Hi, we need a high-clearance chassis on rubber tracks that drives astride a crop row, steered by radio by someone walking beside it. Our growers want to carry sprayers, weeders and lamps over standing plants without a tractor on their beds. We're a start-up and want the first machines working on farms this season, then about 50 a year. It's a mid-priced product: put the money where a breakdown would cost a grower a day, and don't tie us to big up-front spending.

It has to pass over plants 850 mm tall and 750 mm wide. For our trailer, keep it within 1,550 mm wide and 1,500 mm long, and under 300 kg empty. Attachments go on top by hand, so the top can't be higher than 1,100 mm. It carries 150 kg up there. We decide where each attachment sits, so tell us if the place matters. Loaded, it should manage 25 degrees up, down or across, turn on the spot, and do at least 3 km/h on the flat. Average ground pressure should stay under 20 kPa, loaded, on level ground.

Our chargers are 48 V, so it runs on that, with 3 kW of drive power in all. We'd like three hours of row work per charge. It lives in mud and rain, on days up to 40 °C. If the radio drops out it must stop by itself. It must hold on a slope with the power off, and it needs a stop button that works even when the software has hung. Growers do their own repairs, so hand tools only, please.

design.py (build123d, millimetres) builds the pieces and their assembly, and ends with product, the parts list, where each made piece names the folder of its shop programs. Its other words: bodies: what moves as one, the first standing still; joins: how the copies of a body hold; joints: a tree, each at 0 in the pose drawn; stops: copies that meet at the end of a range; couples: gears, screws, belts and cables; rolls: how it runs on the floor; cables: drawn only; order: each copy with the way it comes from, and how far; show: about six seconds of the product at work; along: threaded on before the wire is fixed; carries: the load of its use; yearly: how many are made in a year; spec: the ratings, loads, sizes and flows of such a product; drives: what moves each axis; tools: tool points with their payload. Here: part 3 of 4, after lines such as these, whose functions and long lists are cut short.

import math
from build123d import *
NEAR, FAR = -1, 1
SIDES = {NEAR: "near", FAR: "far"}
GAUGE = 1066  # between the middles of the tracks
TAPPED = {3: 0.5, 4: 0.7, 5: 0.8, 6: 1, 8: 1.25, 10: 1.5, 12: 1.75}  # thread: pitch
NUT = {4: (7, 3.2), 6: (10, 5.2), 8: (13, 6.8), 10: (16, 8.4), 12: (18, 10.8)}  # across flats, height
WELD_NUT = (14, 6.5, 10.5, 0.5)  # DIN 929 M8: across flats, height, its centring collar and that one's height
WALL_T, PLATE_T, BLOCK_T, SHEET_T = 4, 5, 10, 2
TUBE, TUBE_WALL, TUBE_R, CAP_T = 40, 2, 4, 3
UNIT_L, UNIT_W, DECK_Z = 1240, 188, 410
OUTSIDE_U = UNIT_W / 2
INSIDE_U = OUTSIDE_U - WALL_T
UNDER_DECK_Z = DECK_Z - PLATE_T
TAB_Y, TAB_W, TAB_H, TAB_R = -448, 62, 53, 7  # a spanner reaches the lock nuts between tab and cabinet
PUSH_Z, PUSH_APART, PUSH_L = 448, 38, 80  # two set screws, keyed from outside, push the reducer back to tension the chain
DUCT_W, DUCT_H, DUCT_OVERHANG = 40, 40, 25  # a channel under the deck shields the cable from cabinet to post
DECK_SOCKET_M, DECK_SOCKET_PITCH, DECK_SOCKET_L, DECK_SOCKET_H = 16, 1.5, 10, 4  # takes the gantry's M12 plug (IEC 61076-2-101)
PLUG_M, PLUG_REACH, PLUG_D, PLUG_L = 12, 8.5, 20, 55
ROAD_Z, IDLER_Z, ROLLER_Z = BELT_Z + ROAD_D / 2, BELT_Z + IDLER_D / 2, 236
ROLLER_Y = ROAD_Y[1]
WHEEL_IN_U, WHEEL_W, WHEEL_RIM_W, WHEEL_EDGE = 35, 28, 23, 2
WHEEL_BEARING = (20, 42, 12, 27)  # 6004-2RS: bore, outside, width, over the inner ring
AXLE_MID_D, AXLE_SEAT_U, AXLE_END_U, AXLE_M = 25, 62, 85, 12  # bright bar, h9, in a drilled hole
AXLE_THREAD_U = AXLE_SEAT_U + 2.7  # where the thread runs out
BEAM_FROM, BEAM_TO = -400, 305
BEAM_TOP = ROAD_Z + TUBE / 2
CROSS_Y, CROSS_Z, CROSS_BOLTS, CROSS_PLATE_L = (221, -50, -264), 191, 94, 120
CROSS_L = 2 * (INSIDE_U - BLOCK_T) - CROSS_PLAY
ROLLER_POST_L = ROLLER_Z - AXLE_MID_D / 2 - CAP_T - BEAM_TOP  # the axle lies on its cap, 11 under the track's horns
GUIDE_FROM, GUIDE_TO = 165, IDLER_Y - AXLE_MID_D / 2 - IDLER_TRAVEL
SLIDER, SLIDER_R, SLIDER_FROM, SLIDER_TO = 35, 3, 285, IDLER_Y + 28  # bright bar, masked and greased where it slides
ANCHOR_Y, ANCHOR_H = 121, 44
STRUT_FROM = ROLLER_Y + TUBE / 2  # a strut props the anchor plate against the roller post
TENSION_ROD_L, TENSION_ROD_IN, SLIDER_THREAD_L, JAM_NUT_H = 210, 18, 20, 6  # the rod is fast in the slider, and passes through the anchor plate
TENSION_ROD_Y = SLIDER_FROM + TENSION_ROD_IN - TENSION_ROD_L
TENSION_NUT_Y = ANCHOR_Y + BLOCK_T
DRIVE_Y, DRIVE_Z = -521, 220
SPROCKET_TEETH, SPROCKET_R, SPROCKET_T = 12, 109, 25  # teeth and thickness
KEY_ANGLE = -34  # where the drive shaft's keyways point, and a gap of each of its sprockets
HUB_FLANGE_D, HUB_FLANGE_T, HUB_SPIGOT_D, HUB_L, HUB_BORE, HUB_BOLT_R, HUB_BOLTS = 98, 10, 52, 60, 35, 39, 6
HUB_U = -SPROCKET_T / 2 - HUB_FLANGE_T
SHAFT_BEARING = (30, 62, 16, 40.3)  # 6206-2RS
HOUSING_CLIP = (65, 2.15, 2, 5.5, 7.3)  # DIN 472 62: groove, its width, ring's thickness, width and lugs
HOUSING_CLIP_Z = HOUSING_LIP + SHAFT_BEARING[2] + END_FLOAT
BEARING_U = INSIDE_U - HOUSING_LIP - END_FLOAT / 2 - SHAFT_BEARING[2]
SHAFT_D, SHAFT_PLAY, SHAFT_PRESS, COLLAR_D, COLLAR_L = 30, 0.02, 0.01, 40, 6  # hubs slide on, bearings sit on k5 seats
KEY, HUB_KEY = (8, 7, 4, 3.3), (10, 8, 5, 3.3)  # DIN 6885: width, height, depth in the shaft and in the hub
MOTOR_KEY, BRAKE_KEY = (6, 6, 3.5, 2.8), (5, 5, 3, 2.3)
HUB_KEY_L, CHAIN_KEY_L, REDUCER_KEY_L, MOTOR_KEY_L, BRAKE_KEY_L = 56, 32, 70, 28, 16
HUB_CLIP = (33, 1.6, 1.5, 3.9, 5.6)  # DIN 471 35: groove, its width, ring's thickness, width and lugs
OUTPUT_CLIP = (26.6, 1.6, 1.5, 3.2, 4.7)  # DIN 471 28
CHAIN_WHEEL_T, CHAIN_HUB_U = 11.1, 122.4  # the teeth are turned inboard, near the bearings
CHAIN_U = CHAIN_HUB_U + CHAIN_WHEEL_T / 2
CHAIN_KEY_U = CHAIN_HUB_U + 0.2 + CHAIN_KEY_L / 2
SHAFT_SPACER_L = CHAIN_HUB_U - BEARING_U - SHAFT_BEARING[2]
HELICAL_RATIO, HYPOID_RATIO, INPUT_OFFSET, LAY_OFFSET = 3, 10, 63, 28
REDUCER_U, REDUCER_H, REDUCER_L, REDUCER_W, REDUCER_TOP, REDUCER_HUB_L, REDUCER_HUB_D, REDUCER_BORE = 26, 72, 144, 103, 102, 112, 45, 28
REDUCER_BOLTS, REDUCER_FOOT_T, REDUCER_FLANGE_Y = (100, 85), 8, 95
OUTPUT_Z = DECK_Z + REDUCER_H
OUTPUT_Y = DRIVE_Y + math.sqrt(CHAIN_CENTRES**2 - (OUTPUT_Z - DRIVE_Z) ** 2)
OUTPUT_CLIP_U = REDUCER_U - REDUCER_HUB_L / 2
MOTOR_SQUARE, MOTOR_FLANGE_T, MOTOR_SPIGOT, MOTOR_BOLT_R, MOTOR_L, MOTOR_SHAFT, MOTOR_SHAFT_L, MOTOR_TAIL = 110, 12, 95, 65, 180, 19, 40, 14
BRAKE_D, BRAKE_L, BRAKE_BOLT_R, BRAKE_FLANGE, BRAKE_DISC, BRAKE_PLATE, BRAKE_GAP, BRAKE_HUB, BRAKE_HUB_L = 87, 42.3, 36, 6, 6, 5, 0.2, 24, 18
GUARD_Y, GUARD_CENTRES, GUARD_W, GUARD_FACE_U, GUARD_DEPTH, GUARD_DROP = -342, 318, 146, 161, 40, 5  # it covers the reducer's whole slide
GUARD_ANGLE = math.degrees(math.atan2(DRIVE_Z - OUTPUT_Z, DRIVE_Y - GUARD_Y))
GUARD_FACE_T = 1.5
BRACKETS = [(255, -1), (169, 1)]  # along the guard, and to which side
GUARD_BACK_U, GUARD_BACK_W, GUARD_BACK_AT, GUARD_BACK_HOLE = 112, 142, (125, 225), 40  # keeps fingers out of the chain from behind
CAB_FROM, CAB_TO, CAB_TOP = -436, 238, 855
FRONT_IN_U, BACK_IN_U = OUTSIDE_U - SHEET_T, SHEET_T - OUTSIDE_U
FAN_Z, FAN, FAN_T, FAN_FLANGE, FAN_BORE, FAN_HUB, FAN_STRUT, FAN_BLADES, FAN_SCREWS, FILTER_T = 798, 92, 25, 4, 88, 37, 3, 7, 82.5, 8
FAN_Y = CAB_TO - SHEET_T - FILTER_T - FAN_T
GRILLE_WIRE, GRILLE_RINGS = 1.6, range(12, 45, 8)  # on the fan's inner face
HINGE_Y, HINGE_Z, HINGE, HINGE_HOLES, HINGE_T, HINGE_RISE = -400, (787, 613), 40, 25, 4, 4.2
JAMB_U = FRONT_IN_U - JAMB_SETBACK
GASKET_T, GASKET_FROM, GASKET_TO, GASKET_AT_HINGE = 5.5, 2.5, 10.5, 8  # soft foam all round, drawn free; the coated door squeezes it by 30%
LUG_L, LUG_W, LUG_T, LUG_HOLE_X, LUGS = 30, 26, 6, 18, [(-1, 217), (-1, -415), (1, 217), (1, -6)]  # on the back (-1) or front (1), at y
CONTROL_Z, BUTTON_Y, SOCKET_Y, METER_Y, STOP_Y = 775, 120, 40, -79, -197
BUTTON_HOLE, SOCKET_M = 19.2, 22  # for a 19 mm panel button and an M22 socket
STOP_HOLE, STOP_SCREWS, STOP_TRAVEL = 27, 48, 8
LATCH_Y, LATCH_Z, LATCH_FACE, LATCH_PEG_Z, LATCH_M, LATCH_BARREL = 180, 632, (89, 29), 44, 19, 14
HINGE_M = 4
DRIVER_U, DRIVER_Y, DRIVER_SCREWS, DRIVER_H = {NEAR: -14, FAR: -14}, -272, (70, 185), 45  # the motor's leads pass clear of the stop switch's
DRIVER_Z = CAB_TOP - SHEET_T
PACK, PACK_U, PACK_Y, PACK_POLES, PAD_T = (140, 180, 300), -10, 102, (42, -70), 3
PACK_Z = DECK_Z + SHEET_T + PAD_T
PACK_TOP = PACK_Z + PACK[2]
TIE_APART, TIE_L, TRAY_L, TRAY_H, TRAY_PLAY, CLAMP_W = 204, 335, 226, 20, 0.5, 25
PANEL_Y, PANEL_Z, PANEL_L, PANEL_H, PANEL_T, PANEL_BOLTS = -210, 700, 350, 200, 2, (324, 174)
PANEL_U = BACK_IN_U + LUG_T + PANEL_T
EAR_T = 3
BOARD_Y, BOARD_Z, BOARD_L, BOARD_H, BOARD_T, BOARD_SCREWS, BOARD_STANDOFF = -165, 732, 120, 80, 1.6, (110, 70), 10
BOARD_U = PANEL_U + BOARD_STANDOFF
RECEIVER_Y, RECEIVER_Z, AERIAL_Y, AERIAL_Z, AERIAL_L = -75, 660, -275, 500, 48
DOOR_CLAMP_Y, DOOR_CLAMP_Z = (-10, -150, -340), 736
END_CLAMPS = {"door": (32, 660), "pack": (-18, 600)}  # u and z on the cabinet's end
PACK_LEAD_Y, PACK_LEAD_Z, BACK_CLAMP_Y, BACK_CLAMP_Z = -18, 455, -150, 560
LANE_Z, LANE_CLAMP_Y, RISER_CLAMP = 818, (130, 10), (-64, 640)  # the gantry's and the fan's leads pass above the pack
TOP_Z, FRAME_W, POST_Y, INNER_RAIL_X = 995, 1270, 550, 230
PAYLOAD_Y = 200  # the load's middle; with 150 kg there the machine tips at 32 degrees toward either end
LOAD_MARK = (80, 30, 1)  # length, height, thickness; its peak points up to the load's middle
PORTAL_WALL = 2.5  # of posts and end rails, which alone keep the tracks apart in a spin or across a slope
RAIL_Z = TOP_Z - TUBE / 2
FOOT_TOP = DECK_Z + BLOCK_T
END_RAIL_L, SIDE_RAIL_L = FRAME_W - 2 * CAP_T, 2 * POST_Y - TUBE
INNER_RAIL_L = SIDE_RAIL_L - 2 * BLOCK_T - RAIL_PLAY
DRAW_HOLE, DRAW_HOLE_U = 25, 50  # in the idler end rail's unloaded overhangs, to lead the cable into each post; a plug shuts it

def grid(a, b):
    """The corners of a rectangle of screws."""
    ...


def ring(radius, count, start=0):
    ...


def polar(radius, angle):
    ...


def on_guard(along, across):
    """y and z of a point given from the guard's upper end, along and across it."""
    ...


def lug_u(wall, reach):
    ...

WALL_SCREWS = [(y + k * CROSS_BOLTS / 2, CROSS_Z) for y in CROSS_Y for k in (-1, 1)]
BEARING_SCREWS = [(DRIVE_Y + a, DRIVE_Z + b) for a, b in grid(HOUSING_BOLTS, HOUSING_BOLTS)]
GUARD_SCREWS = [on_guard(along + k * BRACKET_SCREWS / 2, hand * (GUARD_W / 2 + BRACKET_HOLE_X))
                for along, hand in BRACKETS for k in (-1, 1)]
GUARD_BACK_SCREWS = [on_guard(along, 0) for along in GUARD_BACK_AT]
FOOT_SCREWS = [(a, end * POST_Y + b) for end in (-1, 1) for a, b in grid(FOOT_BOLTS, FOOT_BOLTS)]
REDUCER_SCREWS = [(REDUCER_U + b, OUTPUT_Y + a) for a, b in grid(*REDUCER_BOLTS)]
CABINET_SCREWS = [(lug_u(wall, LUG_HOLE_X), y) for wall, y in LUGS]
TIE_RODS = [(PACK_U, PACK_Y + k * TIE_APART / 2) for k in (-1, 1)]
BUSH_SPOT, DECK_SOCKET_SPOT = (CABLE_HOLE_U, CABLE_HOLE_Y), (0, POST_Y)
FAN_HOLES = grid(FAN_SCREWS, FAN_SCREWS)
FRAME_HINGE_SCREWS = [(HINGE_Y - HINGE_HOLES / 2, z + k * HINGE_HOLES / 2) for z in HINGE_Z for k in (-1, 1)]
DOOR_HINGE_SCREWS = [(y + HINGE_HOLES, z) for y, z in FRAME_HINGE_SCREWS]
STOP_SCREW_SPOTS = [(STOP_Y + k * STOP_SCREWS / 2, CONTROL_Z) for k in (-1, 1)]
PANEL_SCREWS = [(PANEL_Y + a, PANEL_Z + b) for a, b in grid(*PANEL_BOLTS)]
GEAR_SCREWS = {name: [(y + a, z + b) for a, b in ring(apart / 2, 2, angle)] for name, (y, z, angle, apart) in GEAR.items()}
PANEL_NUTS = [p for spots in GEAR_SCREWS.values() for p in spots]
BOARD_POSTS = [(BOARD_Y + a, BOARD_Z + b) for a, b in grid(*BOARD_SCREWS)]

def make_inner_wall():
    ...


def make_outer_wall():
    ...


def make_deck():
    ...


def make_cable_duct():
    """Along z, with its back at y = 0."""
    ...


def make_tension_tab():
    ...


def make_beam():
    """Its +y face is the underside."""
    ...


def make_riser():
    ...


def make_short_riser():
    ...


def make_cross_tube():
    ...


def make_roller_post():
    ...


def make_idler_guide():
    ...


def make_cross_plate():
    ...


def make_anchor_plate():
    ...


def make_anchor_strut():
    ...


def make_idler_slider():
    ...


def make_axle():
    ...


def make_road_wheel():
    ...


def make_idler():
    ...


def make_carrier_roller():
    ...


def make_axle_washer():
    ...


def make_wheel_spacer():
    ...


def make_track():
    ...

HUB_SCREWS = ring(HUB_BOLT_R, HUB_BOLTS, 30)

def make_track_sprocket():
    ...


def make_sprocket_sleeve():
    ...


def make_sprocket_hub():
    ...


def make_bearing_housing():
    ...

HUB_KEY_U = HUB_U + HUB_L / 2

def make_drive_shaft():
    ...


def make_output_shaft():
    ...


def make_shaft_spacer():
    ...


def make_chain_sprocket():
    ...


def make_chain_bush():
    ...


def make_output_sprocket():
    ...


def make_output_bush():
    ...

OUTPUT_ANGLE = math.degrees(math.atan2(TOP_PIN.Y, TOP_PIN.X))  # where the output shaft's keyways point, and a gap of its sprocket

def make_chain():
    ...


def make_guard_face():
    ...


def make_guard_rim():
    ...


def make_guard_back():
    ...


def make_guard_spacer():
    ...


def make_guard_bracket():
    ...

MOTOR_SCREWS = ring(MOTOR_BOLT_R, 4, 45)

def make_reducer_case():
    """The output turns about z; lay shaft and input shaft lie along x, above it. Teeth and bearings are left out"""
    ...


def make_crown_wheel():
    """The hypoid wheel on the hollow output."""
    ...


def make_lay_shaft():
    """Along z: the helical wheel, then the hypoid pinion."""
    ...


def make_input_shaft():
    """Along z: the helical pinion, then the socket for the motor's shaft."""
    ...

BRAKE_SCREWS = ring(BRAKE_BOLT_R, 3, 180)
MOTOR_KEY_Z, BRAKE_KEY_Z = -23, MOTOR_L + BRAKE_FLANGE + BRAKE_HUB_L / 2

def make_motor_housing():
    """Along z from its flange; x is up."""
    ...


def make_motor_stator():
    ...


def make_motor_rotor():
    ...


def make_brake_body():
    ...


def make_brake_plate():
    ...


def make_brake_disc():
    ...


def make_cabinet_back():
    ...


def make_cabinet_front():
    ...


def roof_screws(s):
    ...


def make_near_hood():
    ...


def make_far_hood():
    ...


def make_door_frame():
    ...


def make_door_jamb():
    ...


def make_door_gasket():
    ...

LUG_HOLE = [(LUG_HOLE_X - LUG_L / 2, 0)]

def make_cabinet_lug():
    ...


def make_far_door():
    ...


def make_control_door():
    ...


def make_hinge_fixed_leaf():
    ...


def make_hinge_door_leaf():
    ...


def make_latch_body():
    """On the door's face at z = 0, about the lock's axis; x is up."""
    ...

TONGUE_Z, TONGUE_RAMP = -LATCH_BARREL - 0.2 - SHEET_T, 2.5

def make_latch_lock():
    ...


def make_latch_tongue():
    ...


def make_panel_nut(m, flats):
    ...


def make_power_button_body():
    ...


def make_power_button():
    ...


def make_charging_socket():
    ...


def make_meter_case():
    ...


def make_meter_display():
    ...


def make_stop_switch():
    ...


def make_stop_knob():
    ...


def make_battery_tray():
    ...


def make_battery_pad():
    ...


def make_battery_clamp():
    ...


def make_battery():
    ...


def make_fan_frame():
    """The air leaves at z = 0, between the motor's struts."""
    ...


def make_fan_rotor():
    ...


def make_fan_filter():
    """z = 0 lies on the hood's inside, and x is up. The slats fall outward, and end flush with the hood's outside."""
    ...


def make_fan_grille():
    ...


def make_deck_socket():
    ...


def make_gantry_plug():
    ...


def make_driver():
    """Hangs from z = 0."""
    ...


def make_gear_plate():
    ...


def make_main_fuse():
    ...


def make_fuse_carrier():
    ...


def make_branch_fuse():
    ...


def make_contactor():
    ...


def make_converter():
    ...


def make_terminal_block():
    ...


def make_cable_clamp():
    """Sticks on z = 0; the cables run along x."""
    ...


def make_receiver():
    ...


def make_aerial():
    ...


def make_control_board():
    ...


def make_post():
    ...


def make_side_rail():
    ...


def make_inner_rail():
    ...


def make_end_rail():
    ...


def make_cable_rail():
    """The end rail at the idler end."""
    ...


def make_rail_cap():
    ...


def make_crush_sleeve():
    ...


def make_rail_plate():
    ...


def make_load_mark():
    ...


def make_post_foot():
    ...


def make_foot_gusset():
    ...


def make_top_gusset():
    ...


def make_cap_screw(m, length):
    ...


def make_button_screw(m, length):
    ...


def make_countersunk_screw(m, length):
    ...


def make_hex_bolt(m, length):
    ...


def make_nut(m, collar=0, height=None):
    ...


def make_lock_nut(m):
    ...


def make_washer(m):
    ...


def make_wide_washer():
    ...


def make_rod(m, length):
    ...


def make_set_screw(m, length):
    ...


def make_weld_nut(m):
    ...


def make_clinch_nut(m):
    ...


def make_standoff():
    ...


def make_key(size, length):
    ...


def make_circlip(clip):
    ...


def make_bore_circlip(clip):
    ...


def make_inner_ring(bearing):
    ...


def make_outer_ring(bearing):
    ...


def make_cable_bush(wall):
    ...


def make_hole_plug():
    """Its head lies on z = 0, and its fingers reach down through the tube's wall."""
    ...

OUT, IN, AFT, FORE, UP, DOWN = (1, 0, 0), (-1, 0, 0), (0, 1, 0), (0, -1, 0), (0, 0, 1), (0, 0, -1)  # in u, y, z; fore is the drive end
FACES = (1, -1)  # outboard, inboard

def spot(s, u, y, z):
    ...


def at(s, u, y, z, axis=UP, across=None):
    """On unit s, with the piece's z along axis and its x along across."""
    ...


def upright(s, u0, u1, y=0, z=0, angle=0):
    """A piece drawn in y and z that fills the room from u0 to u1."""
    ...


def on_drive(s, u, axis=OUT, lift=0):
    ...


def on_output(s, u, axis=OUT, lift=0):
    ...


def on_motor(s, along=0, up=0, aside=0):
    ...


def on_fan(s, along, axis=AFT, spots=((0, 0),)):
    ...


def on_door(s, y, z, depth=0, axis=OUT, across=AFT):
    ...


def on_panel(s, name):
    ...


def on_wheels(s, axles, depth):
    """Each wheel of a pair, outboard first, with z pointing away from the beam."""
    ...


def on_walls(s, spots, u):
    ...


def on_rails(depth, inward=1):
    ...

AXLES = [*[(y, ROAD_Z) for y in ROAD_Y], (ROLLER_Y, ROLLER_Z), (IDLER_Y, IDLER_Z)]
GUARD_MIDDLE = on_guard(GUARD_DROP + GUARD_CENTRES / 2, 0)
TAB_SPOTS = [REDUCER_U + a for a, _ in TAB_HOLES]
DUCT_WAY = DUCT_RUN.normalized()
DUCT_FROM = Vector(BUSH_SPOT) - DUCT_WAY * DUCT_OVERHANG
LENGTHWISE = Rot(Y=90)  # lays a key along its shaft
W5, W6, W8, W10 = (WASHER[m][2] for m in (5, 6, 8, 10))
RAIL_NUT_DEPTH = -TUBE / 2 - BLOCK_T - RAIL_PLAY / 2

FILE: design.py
def unit_places(s):
    """The pieces that both track units have."""
    posts = (-POST_Y, POST_Y)
    return {
        "Deck": [at(s, 0, 0, UNDER_DECK_Z, UP) if s == FAR else at(s, 0, 0, DECK_Z, DOWN)],
        "Outer wall": [upright(s, INSIDE_U, OUTSIDE_U)],
        "Inner wall": [upright(s, -INSIDE_U, -OUTSIDE_U)],
        "Tension tab": [Plane(spot(s, REDUCER_U, TAB_Y, DECK_Z), x_dir=OUT, z_dir=FORE).location],
        "Weld nut": [at(s, u, y, UNDER_DECK_Z, DOWN) for u, y in FOOT_SCREWS],
        "Cable bush": [at(s, *BUSH_SPOT, UNDER_DECK_Z)],
        "Cable duct": [at(s, DUCT_FROM.X, DUCT_FROM.Y, UNDER_DECK_Z - DUCT_H, tuple(DUCT_WAY), (-s * DUCT_WAY.Y, s * DUCT_WAY.X, 0))],
        "Deck socket": [at(s, *DECK_SOCKET_SPOT, DECK_Z)],
        "Gantry plug": [at(s, *DECK_SOCKET_SPOT, DECK_Z + DECK_SOCKET_H)],
        "Beam": [at(s, 0, BEAM_FROM, ROAD_Z, AFT, (s, 0, 0))],
        "Tube cap": [at(s, 0, BEAM_FROM, ROAD_Z, FORE), at(s, 0, BEAM_TO, ROAD_Z, AFT), at(s, 0, ROLLER_Y, BEAM_TOP + ROLLER_POST_L)],
        "Idler guide": [at(s, 0, GUIDE_FROM, IDLER_Z, AFT)],
        "Short riser": [at(s, 0, CROSS_Y[0], BEAM_TOP + TUBE)],
        "Riser": [at(s, 0, y, BEAM_TOP) for y in CROSS_Y[1:]],
        "Roller post": [at(s, 0, ROLLER_Y, BEAM_TOP)],
        "Cross tube": [at(s, -CROSS_L / 2, y, CROSS_Z, OUT) for y in CROSS_Y],
        "Cross plate": on_walls(s, [(y, CROSS_Z) for y in CROSS_Y], CROSS_L / 2),
        "Anchor plate": [Plane(spot(s, 0, ANCHOR_Y + BLOCK_T, BEAM_TOP), x_dir=OUT, z_dir=FORE).location],
        "Anchor strut": [Pos(spot(s, 0, STRUT_FROM, BEAM_TOP + ANCHOR_H))],
        "Axle": [at(s, 0, y, z, OUT) for y, z in AXLES],
        "Idler slider": [at(s, 0, SLIDER_FROM, IDLER_Z, AFT, (s, 0, 0))],
        "Slider nut": [at(s, 0, SLIDER_FROM, IDLER_Z, FORE)],
        "Tension rod": [at(s, 0, TENSION_ROD_Y, IDLER_Z, FORE)],
        "Tension nut": [at(s, 0, TENSION_NUT_Y, IDLER_Z, AFT)],
        "Tension lock nut": [at(s, 0, TENSION_NUT_Y + NUT[12][1], IDLER_Z, AFT)],
        "Road wheel": on_wheels(s, AXLES[:4], 0),
        "Carrier roller": on_wheels(s, AXLES[4:5], 0),
        "Idler": on_wheels(s, AXLES[5:], 0),
        "Wheel bearing inner ring": [*on_wheels(s, AXLES, 0), *on_wheels(s, AXLES, WHEEL_W - WHEEL_BEARING[2])],
        "Wheel bearing outer ring": [*on_wheels(s, AXLES, 0), *on_wheels(s, AXLES, WHEEL_W - WHEEL_BEARING[2])],
        "Wheel spacer": on_wheels(s, AXLES, WHEEL_BEARING[2]),
        "Axle washer": on_wheels(s, AXLES, WHEEL_W),
        "Axle nut": on_wheels(s, AXLES, WHEEL_W + PLATE_T),
        "Track": [upright(s, 0, 0)],
        "Wall washer": on_walls(s, WALL_SCREWS, OUTSIDE_U),
        "Wall screw": on_walls(s, WALL_SCREWS, OUTSIDE_U + W10),
        "Drive shaft": [on_drive(s, 0)],
        "Hub key": [on_drive(s, HUB_KEY_U, lift=HUB_BORE / 2 - HUB_KEY[2]) * LENGTHWISE],
        "Sprocket hub": [on_drive(s, HUB_U)],
        "Track sprocket": [on_drive(s, -SPROCKET_T / 2)],
        "Sprocket sleeve": [on_drive(s, SPROCKET_T / 2, IN) * Pos(p) for p in HUB_SCREWS],
        "Sprocket washer": [on_drive(s, SPROCKET_T / 2) * Pos(p) for p in HUB_SCREWS],
        "Sprocket screw": [on_drive(s, SPROCKET_T / 2 + 2) * Pos(p) for p in HUB_SCREWS],
        "Hub circlip": [on_drive(s, HUB_U + HUB_L)],
        "Shaft bearing inner ring": on_walls(s, [(DRIVE_Y, DRIVE_Z)], BEARING_U),
        "Shaft bearing outer ring": on_walls(s, [(DRIVE_Y, DRIVE_Z)], BEARING_U),
        "Bearing housing": [at(s, f * INSIDE_U, DRIVE_Y, DRIVE_Z, (-f, 0, 0)) for f in FACES],
        "Housing circlip": [at(s, f * (INSIDE_U - HOUSING_CLIP_Z), DRIVE_Y, DRIVE_Z, (-f, 0, 0)) for f in FACES],
        "Housing washer": on_walls(s, BEARING_SCREWS, OUTSIDE_U),
        "Housing screw": on_walls(s, BEARING_SCREWS, OUTSIDE_U + W8),
        "Shaft spacer": [on_drive(s, CHAIN_HUB_U - SHAFT_SPACER_L)],
        "Chain key": [on(s, CHAIN_KEY_U, lift=SHAFT_D / 2 - KEY[2]) * LENGTHWISE for on in (on_drive, on_output)],
        "Chain sprocket": [on_drive(s, CHAIN_HUB_U)],
        "Chain bush": [on_drive(s, CHAIN_HUB_U)],
        "Output sprocket": [on_output(s, CHAIN_HUB_U)],
        "Output bush": [on_output(s, CHAIN_HUB_U)],
        "Chain": [upright(s, CHAIN_U, CHAIN_U)],
        "Wall nut": [at(s, INSIDE_U, y, z, IN) for y, z in GUARD_SCREWS + GUARD_BACK_SCREWS],
        "Guard spacer": [at(s, OUTSIDE_U, y, z, OUT) for y, z in GUARD_BACK_SCREWS],
        "Guard back": [upright(s, GUARD_BACK_U, GUARD_BACK_U + SHEET_T)],
        "Guard back screw": [at(s, GUARD_BACK_U + SHEET_T, y, z, OUT) for y, z in GUARD_BACK_SCREWS],
        "Guard face": [upright(s, GUARD_FACE_U - GUARD_FACE_T, GUARD_FACE_U, *GUARD_MIDDLE, GUARD_ANGLE)],
        "Guard rim": [upright(s, GUARD_FACE_U - GUARD_DEPTH, GUARD_FACE_U - GUARD_FACE_T, *GUARD_MIDDLE, GUARD_ANGLE + 180)],
        "Guard bracket": [at(s, OUTSIDE_U, *on_guard(along, hand * GUARD_W / 2), OUT, (0, *polar(hand, GUARD_ANGLE + 90))) for along, hand in BRACKETS],
        "Guard washer": [at(s, OUTSIDE_U + SHEET_T, y, z, OUT) for y, z in GUARD_SCREWS],
        "Guard screw": [at(s, OUTSIDE_U + SHEET_T + W6, y, z, OUT) for y, z in GUARD_SCREWS],
        "Reducer case": [upright(s, REDUCER_U, REDUCER_U, OUTPUT_Y, OUTPUT_Z)],
        "Crown wheel": [on_output(s, REDUCER_U)],
        "Lay shaft": [on_motor(s, -REDUCER_FLANGE_Y, LAY_OFFSET - INPUT_OFFSET)],
        "Input shaft": [on_motor(s, -REDUCER_FLANGE_Y)],
        "Reducer washer": [at(s, u, y, UNDER_DECK_Z, DOWN) for u, y in REDUCER_SCREWS],
        "Reducer bolt": [at(s, u, y, UNDER_DECK_Z - 2, DOWN) for u, y in REDUCER_SCREWS],
        "Reducer nut": [at(s, u, y, DECK_Z + REDUCER_FOOT_T, UP, AFT) for u, y in REDUCER_SCREWS],
        "Push screw": [at(s, u, OUTPUT_Y - REDUCER_L / 2 - PUSH_L, PUSH_Z, FORE) for u in TAB_SPOTS],
        "Push nut": [at(s, u, TAB_Y, PUSH_Z, AFT) for u in TAB_SPOTS],
        "Output shaft": [on_output(s, 0)],
        "Reducer key": [on_output(s, REDUCER_U, lift=REDUCER_BORE / 2 - KEY[2]) * LENGTHWISE],
        "Output circlip": [on_output(s, OUTPUT_CLIP_U, IN)],
        "Motor housing": [on_motor(s)],
        "Motor stator": [on_motor(s)],
        "Motor rotor": [on_motor(s)],
        "Motor key": [on_motor(s, MOTOR_KEY_Z, MOTOR_SHAFT / 2 - MOTOR_KEY[2]) * LENGTHWISE],
        "Motor screw": [on_motor(s, MOTOR_FLANGE_T, *p) for p in MOTOR_SCREWS],
        "Brake key": [on_motor(s, BRAKE_KEY_Z, MOTOR_TAIL / 2 - BRAKE_KEY[2]) * LENGTHWISE],
        "Brake body": [on_motor(s, MOTOR_L)],
        "Brake plate": [on_motor(s, MOTOR_L)],
        "Brake disc": [on_motor(s, MOTOR_L)],
        "Brake screw": [on_motor(s, MOTOR_L + BRAKE_L, *p) for p in BRAKE_SCREWS],
        "Cabinet back": [upright(s, -OUTSIDE_U, BACK_IN_U)],
        "Cabinet front": [upright(s, FRONT_IN_U, OUTSIDE_U)],
        "Door frame": [upright(s, JAMB_U, FRONT_IN_U)],
        "Door jamb": [upright(s, JAMB_U - SHEET_T, JAMB_U)],
        "Door gasket": [upright(s, JAMB_U, JAMB_U + GASKET_T)],
        "Cabinet lug": [at(s, lug_u(wall, LUG_L / 2), y, DECK_Z, UP, (-wall, 0, 0)) for wall, y in LUGS]
                       + [at(s, BACK_IN_U, y - LUG_HOLE[0][0], z, OUT) for y, z in PANEL_SCREWS],
        "Cabinet washer": [at(s, u, y, UNDER_DECK_Z, DOWN) for u, y in CABINET_SCREWS],
        "Cabinet screw": [at(s, u, y, UNDER_DECK_Z - W5, DOWN) for u, y in CABINET_SCREWS],
        "Driver": [at(s, DRIVER_U[s], DRIVER_Y, DRIVER_Z, UP, (s, 0, 0))],
        "Roof washer": [at(s, u, y, CAB_TOP) for u, y in roof_screws(s)],
        "Roof screw": [at(s, u, y, CAB_TOP + W5) for u, y in roof_screws(s)],
        "Fan frame": on_fan(s, 0),
        "Fan rotor": on_fan(s, 0),
        "Fan filter": [at(s, 0, FAN_Y + FAN_T + FILTER_T, FAN_Z, FORE, UP)],
        "Fan screw": on_fan(s, CAB_TO - FAN_Y, AFT, FAN_HOLES),
        "Fan grille": on_fan(s, 0, FORE),
        "Fan nut": on_fan(s, -GRILLE_WIRE, FORE, FAN_HOLES),
        "Hinge fixed leaf": [on_door(s, HINGE_Y, z, HINGE_RISE, (0, 0, -s)) for z in HINGE_Z],
        "Hinge door leaf": [on_door(s, HINGE_Y, z, HINGE_RISE, (0, 0, -s)) for z in HINGE_Z],
        "Clinch nut": [on_door(s, y, z, -SHEET_T, IN) for y, z in DOOR_HINGE_SCREWS],
        "Door screw": [on_door(s, y, z, HINGE_T) for y, z in DOOR_HINGE_SCREWS],
        "Hinge screw": [on_door(s, y, z, HINGE_T) for y, z in FRAME_HINGE_SCREWS],
        "Cable clamp": [*[on_door(s, y, DOOR_CLAMP_Z, -SHEET_T, IN) for y in DOOR_CLAMP_Y],
                        at(s, BACK_IN_U, PACK_LEAD_Y, BACK_CLAMP_Z, OUT, UP), at(s, BACK_IN_U, BACK_CLAMP_Y, PACK_LEAD_Z, OUT),
                        *[at(s, BACK_IN_U, y, LANE_Z, OUT) for y in LANE_CLAMP_Y],
                        *[at(s, u, CAB_FROM + SHEET_T, z, AFT, UP) for u, z in END_CLAMPS.values()],
                        at(s, RISER_CLAMP[0], CAB_TO - SHEET_T, RISER_CLAMP[1], FORE, UP)],
        "Latch body": [on_door(s, LATCH_Y, LATCH_Z, across=UP)],
        "Latch nut": [on_door(s, LATCH_Y, LATCH_Z, across=UP)],
        "Latch lock": [on_door(s, LATCH_Y, LATCH_Z)],
        "Latch tongue": [on_door(s, LATCH_Y, LATCH_Z)],
        "Latch screw": [on_door(s, LATCH_Y, LATCH_Z, TONGUE_Z, IN)],
        "Charging socket": [on_door(s, SOCKET_Y, CONTROL_Z)],
        "Socket nut": [on_door(s, SOCKET_Y, CONTROL_Z)],
        "Meter case": [on_door(s, METER_Y, CONTROL_Z, across=(0, s, 0))],
        "Meter display": [on_door(s, METER_Y, CONTROL_Z, across=(0, s, 0))],
        "Stop switch": [on_door(s, STOP_Y, CONTROL_Z)],
        "Stop knob": [on_door(s, STOP_Y, CONTROL_Z)],
        "Stop screw": [on_door(s, y, z) for y, z in STOP_SCREW_SPOTS],
        "Battery tray": [at(s, PACK_U, PACK_Y, DECK_Z)],
        "Battery pad": [at(s, PACK_U, PACK_Y, DECK_Z + SHEET_T)],
        "Battery": [at(s, PACK_U, PACK_Y, PACK_Z, UP, (s, 0, 0))],
        "Battery clamp": [at(s, PACK_U, PACK_Y, PACK_TOP)],
        "Tie rod": [at(s, u, y, UNDER_DECK_Z - 9 + TIE_L) for u, y in TIE_RODS],
        "Tray nut": [at(s, u, y, DECK_Z + SHEET_T) for u, y in TIE_RODS],
        "Tie nut": [at(s, u, y, UNDER_DECK_Z, DOWN) for u, y in TIE_RODS],
        "Battery nut": [at(s, u, y, PACK_TOP + PLATE_T) for u, y in TIE_RODS],
        "Gear plate": [upright(s, PANEL_U - PANEL_T, PANEL_U)],
        "Plate washer": [at(s, PANEL_U, y, z, OUT) for y, z in PANEL_SCREWS],
        "Plate screw": [at(s, PANEL_U + W5, y, z, OUT) for y, z in PANEL_SCREWS],
        "Gear nut": [at(s, PANEL_U - PANEL_T, y, z, IN) for y, z in PANEL_NUTS],
        "Main fuse": [on_panel(s, "Main fuse")],
        "Fuse carrier": [on_panel(s, "Main fuse")],
        "Branch fuse": [on_panel(s, "Branch fuse")],
        "Contactor": [on_panel(s, "Contactor")],
        "Terminal block": [on_panel(s, "Terminal block")],
        "Gear screw": [at(s, PANEL_U + EAR_T, y, z, OUT) for name, spots in GEAR_SCREWS.items() if name != "Converter" for y, z in spots],
        "Post foot": [at(s, 0, y, DECK_Z) for y in posts],
        "Post": [at(s, 0, y, FOOT_TOP) for y in posts],
        "Foot gusset": [at(s, 0, y, FOOT_TOP) * Rot(Z=a) * Pos(TUBE / 2, 0) * Rot(X=90) for y in posts for a in range(0, 360, 90)],
        "Top gusset": [at(s, 0, y, TOP_Z - TUBE) * Rot(Z=a) * Pos(TUBE / 2, 0) * Rot(X=-90) for y in posts for a in (0, 180)],
        "Foot washer": [at(s, u, y, FOOT_TOP) for u, y in FOOT_SCREWS],
        "Foot screw": [at(s, u, y, FOOT_TOP + W8) for u, y in FOOT_SCREWS],
        "Side rail": [at(s, (FRAME_W - TUBE - GAUGE) / 2, -SIDE_RAIL_L / 2, RAIL_Z, AFT)],
        "Load mark": [upright(s, (FRAME_W - GAUGE) / 2, (FRAME_W - GAUGE) / 2 + LOAD_MARK[2], PAYLOAD_Y, RAIL_Z)],
        "Rail cap": [at(s, (END_RAIL_L - GAUGE) / 2, y, RAIL_Z, OUT) for y in posts],
        "Inner rail": [at(s, INNER_RAIL_X - GAUGE / 2, -INNER_RAIL_L / 2, RAIL_Z, AFT)],
        "Rail plate": [at(s, INNER_RAIL_X - GAUGE / 2, e * INNER_RAIL_L / 2, RAIL_Z, (0, e, 0)) for e in (-1, 1)],
    }


UNITS = {s: unit_places(s) for s in SIDES}
PLACES = {name: UNITS[NEAR][name] + UNITS[FAR][name] for name in UNITS[NEAR]} | {
    "Near hood": [Pos(spot(NEAR, 0, 0, 0))],
    "Far hood": [Pos(spot(FAR, 0, 0, 0))],
    "Control door": [upright(NEAR, OUTSIDE_U - SHEET_T, OUTSIDE_U)],
    "Far door": [upright(FAR, OUTSIDE_U - SHEET_T, OUTSIDE_U)],
    "Power button body": [on_door(NEAR, BUTTON_Y, CONTROL_Z)],
    "Power button": [on_door(NEAR, BUTTON_Y, CONTROL_Z)],
    "Power button nut": [on_door(NEAR, BUTTON_Y, CONTROL_Z)],
    "Converter": [on_panel(NEAR, "Converter")],
    "Converter screw": [at(NEAR, PANEL_U + EAR_T, y, z, OUT) for y, z in GEAR_SCREWS["Converter"]],
    "Standoff": [at(NEAR, PANEL_U - PANEL_T, y, z, OUT) for y, z in BOARD_POSTS],
    "Control board": [at(NEAR, BOARD_U, BOARD_Y, BOARD_Z, OUT, FORE)],
    "Board screw": [at(NEAR, BOARD_U + BOARD_T, y, z, OUT) for y, z in BOARD_POSTS],
    "Receiver": [at(NEAR, PANEL_U, RECEIVER_Y, RECEIVER_Z, OUT)],
    "Aerial": [at(NEAR, -OUTSIDE_U, AERIAL_Y, AERIAL_Z, IN, UP)],
    "End rail": [Plane((-END_RAIL_L / 2, -POST_Y, RAIL_Z), x_dir=AFT, z_dir=OUT).location],
    "Cable rail": [Plane((-END_RAIL_L / 2, POST_Y, RAIL_Z), x_dir=AFT, z_dir=OUT).location],
    "Rail bush": [at(s, 0, POST_Y, TOP_Z - TUBE + PORTAL_WALL, DOWN) for s in SIDES],
    "Hole plug": [at(s, DRAW_HOLE_U, POST_Y + TUBE / 2, RAIL_Z, AFT) for s in SIDES],
    "Crush sleeve": on_rails(-TUBE / 2),
    "Rail washer": on_rails(TUBE / 2) + on_rails(RAIL_NUT_DEPTH, -1),
    "Rail bolt": on_rails(TUBE / 2 + W10),
    "Rail nut": on_rails(RAIL_NUT_DEPTH - W10, -1),
}


def placed(name, piece):
    return [place * piece for place in PLACES[name]]


if __name__ == "__main__":
    assembly = Compound(children=[
        *placed("Deck", make_deck()),  # Deck
        *placed("Outer wall", make_outer_wall()),  # Outer wall
        *placed("Inner wall", make_inner_wall()),  # Inner wall
        *placed("Tension tab", make_tension_tab()),  # Tension tab
        *placed("Weld nut", make_weld_nut(8)),  # Weld nut
        *placed("Cable bush", make_cable_bush(PLATE_T)),  # Cable bush
        *placed("Cable duct", make_cable_duct()),  # Cable duct
        *placed("Deck socket", make_deck_socket()),  # Deck socket
        *placed("Gantry plug", make_gantry_plug()),  # Gantry plug
        *placed("Beam", make_beam()),  # Beam
        *placed("Tube cap", make_rail_cap()),  # Tube cap
        *placed("Idler guide", make_idler_guide()),  # Idler guide
        *placed("Short riser", make_short_riser()),  # Short riser
        *placed("Riser", make_riser()),  # Riser
        *placed("Roller post", make_roller_post()),  # Roller post
        *placed("Cross tube", make_cross_tube()),  # Cross tube
        *placed("Cross plate", make_cross_plate()),  # Cross plate
        *placed("Anchor plate", make_anchor_plate()),  # Anchor plate
        *placed("Anchor strut", make_anchor_strut()),  # Anchor strut
        *placed("Axle", make_axle()),  # Axle
        *placed("Idler slider", make_idler_slider()),  # Idler slider
        *placed("Slider nut", make_nut(12)),  # Slider nut
        *placed("Tension rod", make_rod(12, TENSION_ROD_L)),  # Tension rod
        *placed("Tension nut", make_nut(12)),  # Tension nut
        *placed("Tension lock nut", make_nut(12, height=JAM_NUT_H)),  # Tension lock nut
        *placed("Road wheel", make_road_wheel()),  # Road wheel
        *placed("Carrier roller", make_carrier_roller()),  # Carrier roller
        *placed("Idler", make_idler()),  # Idler
        *placed("Wheel bearing inner ring", make_inner_ring(WHEEL_BEARING)),  # Wheel bearing inner ring
        *placed("Wheel bearing outer ring", make_outer_ring(WHEEL_BEARING)),  # Wheel bearing outer ring
        *placed("Wheel spacer", make_wheel_spacer()),  # Wheel spacer
        *placed("Axle washer", make_axle_washer()),  # Axle washer
        *placed("Axle nut", make_lock_nut(12)),  # Axle nut
        *placed("Track", make_track()),  # Track
        *placed("Wall washer", make_washer(10)),  # Wall washer
        *placed("Wall screw", make_cap_screw(10, 16)),  # Wall screw
        *placed("Drive shaft", make_drive_shaft()),  # Drive shaft
        *placed("Hub key", make_key(HUB_KEY, HUB_KEY_L)),  # Hub key
        *placed("Sprocket hub", make_sprocket_hub()),  # Sprocket hub
        *placed("Track sprocket", make_track_sprocket()),  # Track sprocket
        *placed("Sprocket sleeve", make_sprocket_sleeve()),  # Sprocket sleeve
        *placed("Sprocket washer", make_wide_washer()),  # Sprocket washer
        *placed("Sprocket screw", make_cap_screw(8, 35)),  # Sprocket screw
        *placed("Hub circlip", make_circlip(HUB_CLIP)),  # Hub circlip
        *placed("Shaft bearing inner ring", make_inner_ring(SHAFT_BEARING)),  # Shaft bearing inner ring
        *placed("Shaft bearing outer ring", make_outer_ring(SHAFT_BEARING)),  # Shaft bearing outer ring
        *placed("Bearing housing", make_bearing_housing()),  # Bearing housing
        *placed("Housing circlip", make_bore_circlip(HOUSING_CLIP)),  # Housing circlip
        *placed("Housing washer", make_washer(8)),  # Housing washer
        *placed("Housing screw", make_cap_screw(8, 16)),  # Housing screw
        *placed("Shaft spacer", make_shaft_spacer()),  # Shaft spacer
        *placed("Chain key", make_key(KEY, CHAIN_KEY_L)),  # Chain key
        *placed("Chain sprocket", make_chain_sprocket()),  # Chain sprocket
        *placed("Chain bush", make_chain_bush()),  # Chain bush
        *placed("Output sprocket", make_output_sprocket()),  # Output sprocket
        *placed("Output bush", make_output_bush()),  # Output bush
        *placed("Chain", make_chain()),  # Chain
        *placed("Wall nut", make_clinch_nut(6)),  # Wall nut
        *placed("Guard spacer", make_guard_spacer()),  # Guard spacer
        *placed("Guard back", make_guard_back()),  # Guard back
        *placed("Guard back screw", make_cap_screw(6, 30)),  # Guard back screw
        *placed("Guard face", make_guard_face()),  # Guard face
        *placed("Guard rim", make_guard_rim()),  # Guard rim
        *placed("Guard bracket", make_guard_bracket()),  # Guard bracket
        *placed("Guard washer", make_washer(6)),  # Guard washer
        *placed("Guard screw", make_cap_screw(6, 12)),  # Guard screw
        *placed("Reducer case", make_reducer_case()),  # Reducer case
        *placed("Crown wheel", make_crown_wheel()),  # Crown wheel
        *placed("Lay shaft", make_lay_shaft()),  # Lay shaft
        *placed("Input shaft", make_input_shaft()),  # Input shaft
        *placed("Reducer washer", make_wide_washer()),  # Reducer washer
        *placed("Reducer bolt", make_hex_bolt(8, 30)),  # Reducer bolt
        *placed("Reducer nut", make_lock_nut(8)),  # Reducer nut
        *placed("Push screw", make_set_screw(8, PUSH_L)),  # Push screw
        *placed("Push nut", make_nut(8)),  # Push nut
        *placed("Output shaft", make_output_shaft()),  # Output shaft
        *placed("Reducer key", make_key(KEY, REDUCER_KEY_L)),  # Reducer key
        *placed("Output circlip", make_circlip(OUTPUT_CLIP)),  # Output circlip
        *placed("Motor housing", make_motor_housing()),  # Motor housing
        *placed("Motor stator", make_motor_stator()),  # Motor stator
        *placed("Motor rotor", make_motor_rotor()),  # Motor rotor
        *placed("Motor key", make_key(MOTOR_KEY, MOTOR_KEY_L)),  # Motor key
        *placed("Motor screw", make_cap_screw(8, 25)),  # Motor screw
        *placed("Brake key", make_key(BRAKE_KEY, BRAKE_KEY_L)),  # Brake key
        *placed("Brake body", make_brake_body()),  # Brake body
        *placed("Brake plate", make_brake_plate()),  # Brake plate
        *placed("Brake disc", make_brake_disc()),  # Brake disc
        *placed("Brake screw", make_cap_screw(4, 50)),  # Brake screw
        *placed("Cabinet back", make_cabinet_back()),  # Cabinet back
        *placed("Cabinet front", make_cabinet_front()),  # Cabinet front
        *placed("Door frame", make_door_frame()),  # Door frame
        *placed("Door jamb", make_door_jamb()),  # Door jamb
        *placed("Door gasket", make_door_gasket()),  # Door gasket
        *placed("Cabinet lug", make_cabinet_lug()),  # Cabinet lug
        *placed("Cabinet washer", make_washer(5)),  # Cabinet washer
        *placed("Cabinet screw", make_cap_screw(5, 12)),  # Cabinet screw
        *placed("Driver", make_driver()),  # Driver
        *placed("Roof washer", make_washer(5)),  # Roof washer
        *placed("Roof screw", make_cap_screw(5, 12)),  # Roof screw
        *placed("Fan frame", make_fan_frame()),  # Fan frame
        *placed("Fan rotor", make_fan_rotor()),  # Fan rotor
        *placed("Fan filter", make_fan_filter()),  # Fan filter
        *placed("Fan grille", make_fan_grille()),  # Fan grille
        *placed("Fan screw", make_button_screw(4, 45)),  # Fan screw
        *placed("Fan nut", make_lock_nut(4)),  # Fan nut
        *placed("Hinge fixed leaf", make_hinge_fixed_leaf()),  # Hinge fixed leaf
        *placed("Hinge door leaf", make_hinge_door_leaf()),  # Hinge door leaf
        *placed("Clinch nut", make_clinch_nut(HINGE_M)),  # Clinch nut
        *placed("Door screw", make_countersunk_screw(HINGE_M, 8)),  # Door screw
        *placed("Hinge screw", make_countersunk_screw(HINGE_M, 10)),  # Hinge screw
        *placed("Cable clamp", make_cable_clamp()),  # Cable clamp
        *placed("Latch body", make_latch_body()),  # Latch body
        *placed("Latch nut", make_panel_nut(LATCH_M, 22)),  # Latch nut
        *placed("Latch lock", make_latch_lock()),  # Latch lock
        *placed("Latch tongue", make_latch_tongue()),  # Latch tongue
        *placed("Latch screw", make_cap_screw(4, 8)),  # Latch screw
        *placed("Charging socket", make_charging_socket()),  # Charging socket
        *placed("Socket nut", make_panel_nut(SOCKET_M, 26)),  # Socket nut
        *placed("Battery tray", make_battery_tray()),  # Battery tray
        *placed("Battery pad", make_battery_pad()),  # Battery pad
        *placed("Battery", make_battery()),  # Battery
        *placed("Battery clamp", make_battery_clamp()),  # Battery clamp
        *placed("Tie rod", make_rod(6, TIE_L)),  # Tie rod
        *placed("Tray nut", make_nut(6)),  # Tray nut
        *placed("Tie nut", make_lock_nut(6)),  # Tie nut
        *placed("Battery nut", make_lock_nut(6)),  # Battery nut
        *placed("Gear plate", make_gear_plate()),  # Gear plate
        *placed("Plate washer", make_washer(5)),  # Plate washer
        *placed("Plate screw", make_cap_screw(5, 8)),  # Plate screw
        *placed("Gear nut", make_clinch_nut(4)),  # Gear nut
        *placed("Main fuse", make_main_fuse()),  # Main fuse
        *placed("Fuse carrier", make_fuse_carrier()),  # Fuse carrier
        *placed("Branch fuse", make_branch_fuse()),  # Branch fuse
        *placed("Contactor", make_contactor()),  # Contactor
        *placed("Terminal block", make_terminal_block()),  # Terminal block
        *placed("Gear screw", make_cap_screw(4, 8)),  # Gear screw
        *placed("Post foot", make_post_foot()),  # Post foot
        *placed("Post", make_post()),  # Post
        *placed("Foot gusset", make_foot_gusset()),  # Foot gusset
        *placed("Top gusset", make_top_gusset()),  # Top gusset
        *placed("Foot washer", make_washer(8)),  # Foot washer
        *placed("Foot screw", make_cap_screw(8, 25)),  # Foot screw
        *placed("Side rail", make_side_rail()),  # Side rail
        *placed("Load mark", make_load_mark()),  # Load mark
        *placed("Rail cap", make_rail_cap()),  # Rail cap
        *placed("Inner rail", make_inner_rail()),  # Inner rail
        *placed("Rail plate", make_rail_plate()),  # Rail plate
        *placed("Near hood", make_near_hood()),  # Near hood
        *placed("Far hood", make_far_hood()),  # Far hood
        *placed("Control door", make_control_door()),  # Control door
        *placed("Far door", make_far_door()),  # Far door
        *placed("Power button body", make_power_button_body()),  # Power button body
        *placed("Power button", make_power_button()),  # Power button
        *placed("Power button nut", make_panel_nut(19, 22)),  # Power button nut
        *placed("Meter case", make_meter_case()),  # Meter case

        *placed("Meter display", make_meter_display()),  # Meter display
        *placed("Stop switch", make_stop_switch()),  # Stop switch
        *placed("Stop knob", make_stop_knob()),  # Stop knob
        *placed("Stop screw", make_button_screw(5, 10)),  # Stop screw
        *placed("Converter", make_converter()),  # Converter
        *placed("Converter screw", make_cap_screw(4, 8)),  # Converter screw
        *placed("Standoff", make_standoff()),  # Standoff
        *placed("Control board", make_control_board()),  # Control board
        *placed("Board screw", make_cap_screw(3, 6)),  # Board screw
        *placed("Receiver", make_receiver()),  # Receiver
        *placed("Aerial", make_aerial()),  # Aerial
        *placed("End rail", make_end_rail()),  # End rail
        *placed("Cable rail", make_cable_rail()),  # Cable rail
        *placed("Rail bush", make_cable_bush(PORTAL_WALL)),  # Rail bush
        *placed("Hole plug", make_hole_plug()),  # Hole plug
        *placed("Crush sleeve", make_crush_sleeve()),  # Crush sleeve
        *placed("Rail washer", make_washer(10)),  # Rail washer
        *placed("Rail bolt", make_hex_bolt(10, 70)),  # Rail bolt
        *placed("Rail nut", make_lock_nut(10)),  # Rail nut
    ])


# ---------------------------------------------------------------- the product

GREEN, ZINC, BLACK = "#3fae5c paint", "zinc steel", "blackened steel"
STEEL, SHEET, POLYETHYLENE = "mild steel S235", "steel DC01", "HDPE"  # the wheels are of high-molecular-weight polyethylene
AXLE_STEEL, HUB_STEEL, SHAFT_STEEL = "structural steel S355", "steel C45", "alloy steel 42CrMo4"  # the shafts' bar comes quenched and tempered
PORTAL_STEEL = AXLE_STEEL


def made(names, material, finish, **more):
    return {n: {"folder": n.lower().replace(" ", "_"), "material": material, "finish": finish, **more} for n in names.split(", ")}


def standard(names, size, finish=ZINC):
    return {n: {"bought": size, "finish": finish} for n in names.split(", ")}


def bought(name, sold_as, material, finish, grams, threads=(), **more):
    return {name: {"bought": sold_as, "material": material, "finish": finish, "grams": grams, **({"threads": list(threads)} if threads else {}), **more}}


def thread(m, a, b, male=False, pitch=None):
    return {"male": male, "d": m, "pitch": pitch or TAPPED[m], "from": list(a), "to": list(b)}


def tapped(m, spots, z0, z1):
    return [thread(m, (*p, z0), (*p, z1)) for p in spots]


def panel_thread(m):
    return thread(m, (0, 0, -SHEET_T), (0, 0, -SHEET_T - 3), pitch=1)


MOTOR = "brushless DC motor 48 V 1500 W 3000 rpm 4.8 N m, 110 flange, Hall sensors, thermistor, rear shaft, IP65"
REDUCER = "helical-hypoid gearbox reducer size 63, 30:1, 92%, 200 N m and 4.2 kN overhung at 3000 rpm, hollow output 28, input 19"
DRIVE_WHEEL_UNIT = "sprocket 12B-1, 19 teeth, with taper bush 2012, bore 30, keyway 8"
OUTPUT_WHEEL_UNIT = "sprocket 12B-1, 15 teeth, with taper bush 1610, bore 30, keyway 8"
FAN_UNIT = "axial fan 92 x 92 x 25, 24 V 2.9 W, 87 m3/h, potted, IP68"
BRAKE = "spring-applied brake 4 N m, 24 V, bore 14, 87 x 42.3, flange"
HINGE_UNIT = "die-cast cabinet hinge 40 x 40"
LATCH = "flush cabinet latch 89 x 29, quarter turn"
BUTTON = "panel push button 19 mm, latching, flush, 5 A 60 V DC"
METER = "battery meter 48 V 0.2 W, with sleep and wake key, snap-in 61 x 33"
MAIN_FUSE = "fused disconnect switch 80 V DC with a 60 A fuse in a pull-out carrier, stud terminals"
STOP = "emergency stop switch 125 A DC, 55 mm mushroom, pull release, 1 NC"

pieces = {
    **made("Deck", STEEL, GREEN, threads=[thread(DECK_SOCKET_M, (*DECK_SOCKET_SPOT, 0), (*DECK_SOCKET_SPOT, PLATE_T), pitch=DECK_SOCKET_PITCH)]),
    **made("Tube cap", STEEL, GREEN, folder="rail_cap"),
    **made("Idler slider, Anchor strut, Door frame, Cable duct", STEEL, GREEN),
    **made("Post, End rail, Cable rail", PORTAL_STEEL, GREEN),
    **made("Guard back", SHEET, "black paint"),
    **made("Outer wall, Inner wall, Tension tab, Beam, Idler guide, Short riser, Riser, Roller post, Cross tube, Cross plate, Anchor plate", STEEL, GREEN),
    **made("Post foot, Foot gusset, Top gusset, Side rail, Rail cap, Crush sleeve, Inner rail, Rail plate, Cabinet lug", STEEL, GREEN),
    **made("Guard face, Guard rim, Guard bracket, Near hood, Far hood, Cabinet back, Cabinet front, Door jamb, Control door, Far door", SHEET, GREEN),
    **made("Axle", AXLE_STEEL, "steel", threads=[thread(AXLE_M, (0, 0, f * AXLE_END_U), (0, 0, f * AXLE_THREAD_U), True) for f in FACES]),
    **made("Road wheel, Carrier roller, Idler, Track sprocket", POLYETHYLENE, "#2b2b2d plastic"),
    **made("Drive shaft, Output shaft", SHAFT_STEEL, BLACK),
    **made("Sprocket hub, Bearing housing", HUB_STEEL, BLACK),
    **made("Axle washer, Wheel spacer, Shaft spacer, Sprocket sleeve, Guard spacer, Battery clamp", STEEL, ZINC),
    **made("Battery tray, Gear plate", SHEET, ZINC),
    **made("Door gasket", "foam", "black foam"),
    **made("Battery pad", "rubber EPDM", "black rubber"),
    **made("Control board", "FR4", "green plastic"),
    **bought("Track", "rubber track 148 x 60 x 45, endless belt with aramid cords", "rubber NR", "#2c2d31 rubber", 9000),
    **standard("Wheel bearing inner ring, Wheel bearing outer ring", "BEARING 6004", "steel"),
    **bought("Shaft bearing inner ring", "ball bearing 6206-2RS, 30 x 62 x 16", "bearing steel 100Cr6", "steel", 60),
    **bought("Shaft bearing outer ring", "ball bearing 6206-2RS, 30 x 62 x 16", "bearing steel 100Cr6", "steel", 140),
    **bought("Chain sprocket", DRIVE_WHEEL_UNIT, "steel C45", "steel", 900),
    **bought("Chain bush", DRIVE_WHEEL_UNIT, "cast iron", BLACK, 650),
    **bought("Output sprocket", OUTPUT_WHEEL_UNIT, "steel C45", "steel", 470),
    **bought("Output bush", OUTPUT_WHEEL_UNIT, "cast iron", BLACK, 300),
    **bought("Chain", "roller chain 12B-1, simplex, 50 pitches, with sealed joints", "steel", "grey steel", 1190),
    **bought("Reducer case", REDUCER, "aluminium A380", "aluminium", 3700,
             [thread(8, (REDUCER_FLANGE_Y, INPUT_OFFSET + a, b), (REDUCER_FLANGE_Y - MOTOR_FLANGE_T, INPUT_OFFSET + a, b)) for a, b in MOTOR_SCREWS]),
    **bought("Crown wheel", REDUCER, "case-hardening steel 16MnCr5", "steel", 1600),
    **bought("Lay shaft", REDUCER, "case-hardening steel 16MnCr5", "steel", 300),
    **bought("Input shaft", REDUCER, "case-hardening steel 16MnCr5", "steel", 450),
    **bought("Motor housing", MOTOR, "aluminium 6063-T6", "black paint", 1700, tapped(4, BRAKE_SCREWS, MOTOR_L, MOTOR_L - 11)),
    **bought("Motor stator", MOTOR, "electrical steel and copper", "copper", 3450),
    **bought("Motor rotor", MOTOR, "steel and magnets", "steel", 2200),
    **bought("Brake body", BRAKE, STEEL, ZINC, 876),
    **bought("Brake plate", BRAKE, STEEL, "grey steel", 207),
    **bought("Brake disc", BRAKE, "steel hub, aluminium disc with linings", BLACK, 80),
    **bought("Hub key", "parallel key DIN6885 A 10 x 8 x 56, steel C45", "steel C45", "steel", 34),
    **bought("Chain key", "parallel key DIN6885 A 8 x 7 x 32, steel C45", "steel C45", "steel", 13),
    **bought("Reducer key", "parallel key DIN6885 A 8 x 7 x 70, steel C45", "steel C45", "steel", 30),
    **bought("Motor key", "parallel key DIN6885 A 6 x 6 x 28, steel C45", "steel C45", "steel", 7.5),
    **bought("Brake key", "parallel key DIN6885 A 5 x 5 x 16, steel C45", "steel C45", "steel", 3),
    **bought("Hub circlip", "shaft circlip DIN 471 35 x 1.5, groove 33 x 1.6", "spring steel", BLACK, 4),
    **bought("Housing circlip", "internal circlip DIN 472 62 x 2, groove 65 x 2.15", "spring steel", BLACK, 12),
    **bought("Output circlip", "shaft circlip DIN 471 28 x 1.5, groove 26.6 x 1.6", "spring steel", BLACK, 2.9),
    **bought("Battery", "LiFePO4 battery pack 48 V 25 Ah with BMS protection, thermistor and two handles", "lithium cells in a steel case", "#27407a paint",
             12000),
    **bought("Driver", "brushless motor driver 48 V 40 A, 60 A peak, with inrush limiter, ready relay 2 A and speed pulses, potted", "aluminium",
             "black anodised aluminium", 950, tapped(5, grid(*DRIVER_SCREWS), 0, -12)),
    **bought("Main fuse", MAIN_FUSE, "PBT-GF30 V0", "black plastic", 80),
    **bought("Fuse carrier", MAIN_FUSE, "PBT-GF30 V0", "red plastic", 35),
    **bought("Branch fuse", "blade fuse holder with 7.5 A 58 V fuse", "PBT-GF30 V0", "black plastic", 20),
    **bought("Contactor", "sealed DC contactor 100 A 72 V, coil 24 V 4 W", "PBT-GF30 V0", "black plastic", 190),
    **bought("Terminal block", "barrier terminal block, 10 poles, 25 A", "PA6 V0", "black plastic", 75),
    **bought("Converter", "DC-DC converter 48 V to 24 V 5 A, potted", "aluminium", "aluminium", 170),
    **bought("Receiver", "radio control receiver 2.4 GHz, 10 channels with 5 V pulses and failsafe, 0.3 W", "ABS", "black plastic", 20),
    **bought("Aerial", "self-adhesive aerial 2.4 GHz with coaxial lead", "ABS", "black plastic", 6),
    **bought("Hinge fixed leaf", HINGE_UNIT, "zinc", "black paint", 24),
    **bought("Hinge door leaf", HINGE_UNIT, "zinc", "black paint", 21),
    **bought("Latch body", LATCH, "zinc", "satin chrome", 85, [thread(LATCH_M, (0, 0, 0), (0, 0, -LATCH_BARREL), True, 1)]),
    **bought("Latch lock", LATCH, "zinc", "chrome", 10, tapped(4, [(0, 0)], TONGUE_Z + 0.2, TONGUE_Z + 10)),
    **bought("Latch tongue", LATCH, "steel", ZINC, 12),
    **bought("Latch nut", LATCH, "steel", ZINC, 4, [panel_thread(LATCH_M)]),
    **bought("Power button body", BUTTON, "stainless steel 304", "stainless steel", 21.6, [thread(19, (0, 0, 0), (0, 0, -16), True, 1)]),
    **bought("Power button", BUTTON, "stainless steel 304", "stainless steel", 3.6),
    **bought("Power button nut", BUTTON, "nickel brass", "nickel", 4.2, [panel_thread(19)]),
    **bought("Charging socket", "charging socket 58 V 10 A with cap, M22", "PA6 V0", "black plastic", 25, [thread(SOCKET_M, (0, 0, 0), (0, 0, -12), True, 1)]),
    **bought("Socket nut", "charging socket 58 V 10 A with cap, M22", "nickel brass", "nickel", 5, [panel_thread(SOCKET_M)]),
    **bought("Meter case", METER, "ABS", "#3a3a3c plastic", 20),
    **bought("Meter display", METER, "glass", "#7d8a78 plastic", 3),
    **bought("Stop switch", STOP, "PBT-GF30 V0", "black plastic", 330, tapped(5, ring(STOP_SCREWS / 2, 2), -SHEET_T, -SHEET_T - 10)),
    **bought("Stop knob", STOP, "PA6", "#e23c34 plastic", 45),
    **bought("Cable bush", "nylon snap-in cable grommet, 20 mm hole, for 5 mm plate", "PA6", "black plastic", 1),
    **bought("Rail bush", "nylon snap-in cable grommet, 20 mm hole, for 2.5 mm sheet", "PA6", "black plastic", 1),
    **bought("Hole plug", "nylon snap-in hole plug 25 mm, flat head 30, for 2.5 mm sheet", "PA6", "black plastic", 2),
    **bought("Deck socket", "sealed panel socket M12 A, 12 pins, 30 V 1.5 A, M16 x 1.5, with moulded cable", "nickel brass", "nickel", 17,
             [thread(DECK_SOCKET_M, (0, 0, 0), (0, 0, -DECK_SOCKET_L), True, DECK_SOCKET_PITCH),
              thread(PLUG_M, (0, 0, DECK_SOCKET_H), (0, 0, DECK_SOCKET_H - PLUG_REACH - 0.5), pitch=1)]),
    **bought("Gantry plug", "sealed cable plug M12 A, 12 pins, 30 V 1.5 A, straight", "PA6", "black plastic", 23,
             [thread(PLUG_M, (0, 0, 0), (0, 0, -PLUG_REACH), True, 1)]),
    **bought("Fan frame", FAN_UNIT, "PBT-GF30 V0", "black plastic", 60),
    **bought("Fan rotor", FAN_UNIT, "PBT-GF30 V0", "dark grey plastic", 34),
    **bought("Fan grille", "wire finger guard for a fan 92 x 92", "mild steel", "nickel", 22),
    **bought("Fan filter", "louvred rain filter with mesh for a fan 92 x 92, opening 88", "ASA", "black plastic", 36),
    **bought("Cable clamp", "self-adhesive nylon cable clamp 22 x 22, for a bundle of 14 x 10", "PA6", "black plastic", 2),
    **bought("Load mark", "self-adhesive engraved label 80 x 30 x 1: middle of load here, 150 kg, at most 150 mm above rails", "aluminium", "aluminium", 5.7),
    **bought("Weld nut", "hexagon weld nut DIN 929 M8", STEEL, "steel", 6, tapped(8, [(0, 0)], 0, WELD_NUT[1])),
    **bought("Sprocket washer", "large washer ISO 7093 M8, 24 x 2, zinc steel", "mild steel", ZINC, 6),
    **bought("Reducer washer", "large washer ISO 7093 M8, 24 x 2, zinc steel", "mild steel", ZINC, 6),
    **bought("Roof washer", "sealing washer M5, 10 x 1, stainless with a bonded EPDM face", "stainless steel 304", "stainless steel", 0.4),
    **bought("Push screw", "long socket set screw, flat point, 8 x 80, 45H", "alloy steel 42CrMo4", BLACK, 28, [thread(8, (0, 0, 0), (0, 0, -PUSH_L), True)]),
    # Every screw without a lock nut goes in with medium thread lock
    **standard("Wall screw", "ISO4762 M10x16", BLACK),
    **standard("Sprocket screw", "ISO4762 M8x35"),
    **standard("Foot screw, Motor screw", "ISO4762 M8x25", BLACK),
    **standard("Housing screw", "ISO4762 M8x16", BLACK),
    **standard("Cabinet screw", "ISO4762 M5x12"),
    **standard("Guard screw", "ISO4762 M6x12", BLACK),
    **standard("Guard back screw", "ISO4762 M6x30", BLACK),
    **standard("Roof screw", "ISO4762 M5x12", BLACK),
    **standard("Plate screw", "ISO4762 M5x8"),
    **standard("Brake screw", "ISO4762 M4x50"),
    **standard("Gear screw, Converter screw, Latch screw", "ISO4762 M4x8"),
    **standard("Board screw", "ISO4762 M3x6"),
    **standard("Hinge screw", "ISO10642 M4x10", "stainless steel"),
    **standard("Door screw", "ISO10642 M4x8", "stainless steel"),
    **standard("Stop screw", "ISO7380 M5x10", "brass"),
    **standard("Rail bolt", "ISO4017 M10x70", BLACK),
    **standard("Reducer bolt", "ISO4017 M8x30"),
    **standard("Fan screw", "ISO7380 M4x45", BLACK),
    **standard("Tension rod", "ROD M12x210", BLACK),
    **standard("Tie rod", "ROD M6x335"),
    **standard("Axle nut", "ISO7040 M12"),
    **standard("Rail nut", "ISO7040 M10", BLACK),
    **standard("Tension nut, Slider nut", "ISO4032 M12", BLACK),
    **standard("Tension lock nut", "ISO4035 M12", BLACK),
    **standard("Fan nut", "ISO10511 M4"),
    **standard("Push nut", "ISO4032 M8"),
    **standard("Reducer nut", "ISO7040 M8"),
    **standard("Tray nut", "ISO4032 M6"),
    **standard("Tie nut, Battery nut", "ISO7040 M6"),
    **standard("Clinch nut, Gear nut", "CLINCH M4"),
    **standard("Wall nut", "CLINCH M6"),
    **standard("Standoff", "STANDOFF M3x12"),
    **standard("Wall washer, Rail washer", "ISO7089 M10"),
    **standard("Foot washer, Housing washer", "ISO7089 M8"),
    **standard("Guard washer", "ISO7089 M6"),
    **standard("Cabinet washer, Plate washer", "ISO7089 M5"),
}


def copies(name, s=None):
    """The names of a piece's copies: all of them, or those of one unit."""
    names = [f"{name}-{k + 1}" for k in range(len(PLACES[name]))]
    if s is None or name not in UNITS[s]:
        return names
    return names[: len(names) // 2] if s == NEAR else names[len(names) // 2:]


def put(names, side=None, travel=60, **more):
    return {"put": [names] if isinstance(names, str) else list(names), **({"from": list(side), "travel": travel} if side else {}), **more}


def group(name, *steps):
    return {"group": name, "steps": list(steps)}


TO_DRIVE_KEYS, TO_OUTPUT_KEYS = ((0, *polar(1, angle)) for angle in (KEY_ANGLE, OUTPUT_ANGLE))
bodies, joins, joints, stops, couples, drives = {"frame": []}, [], [], [], [], []
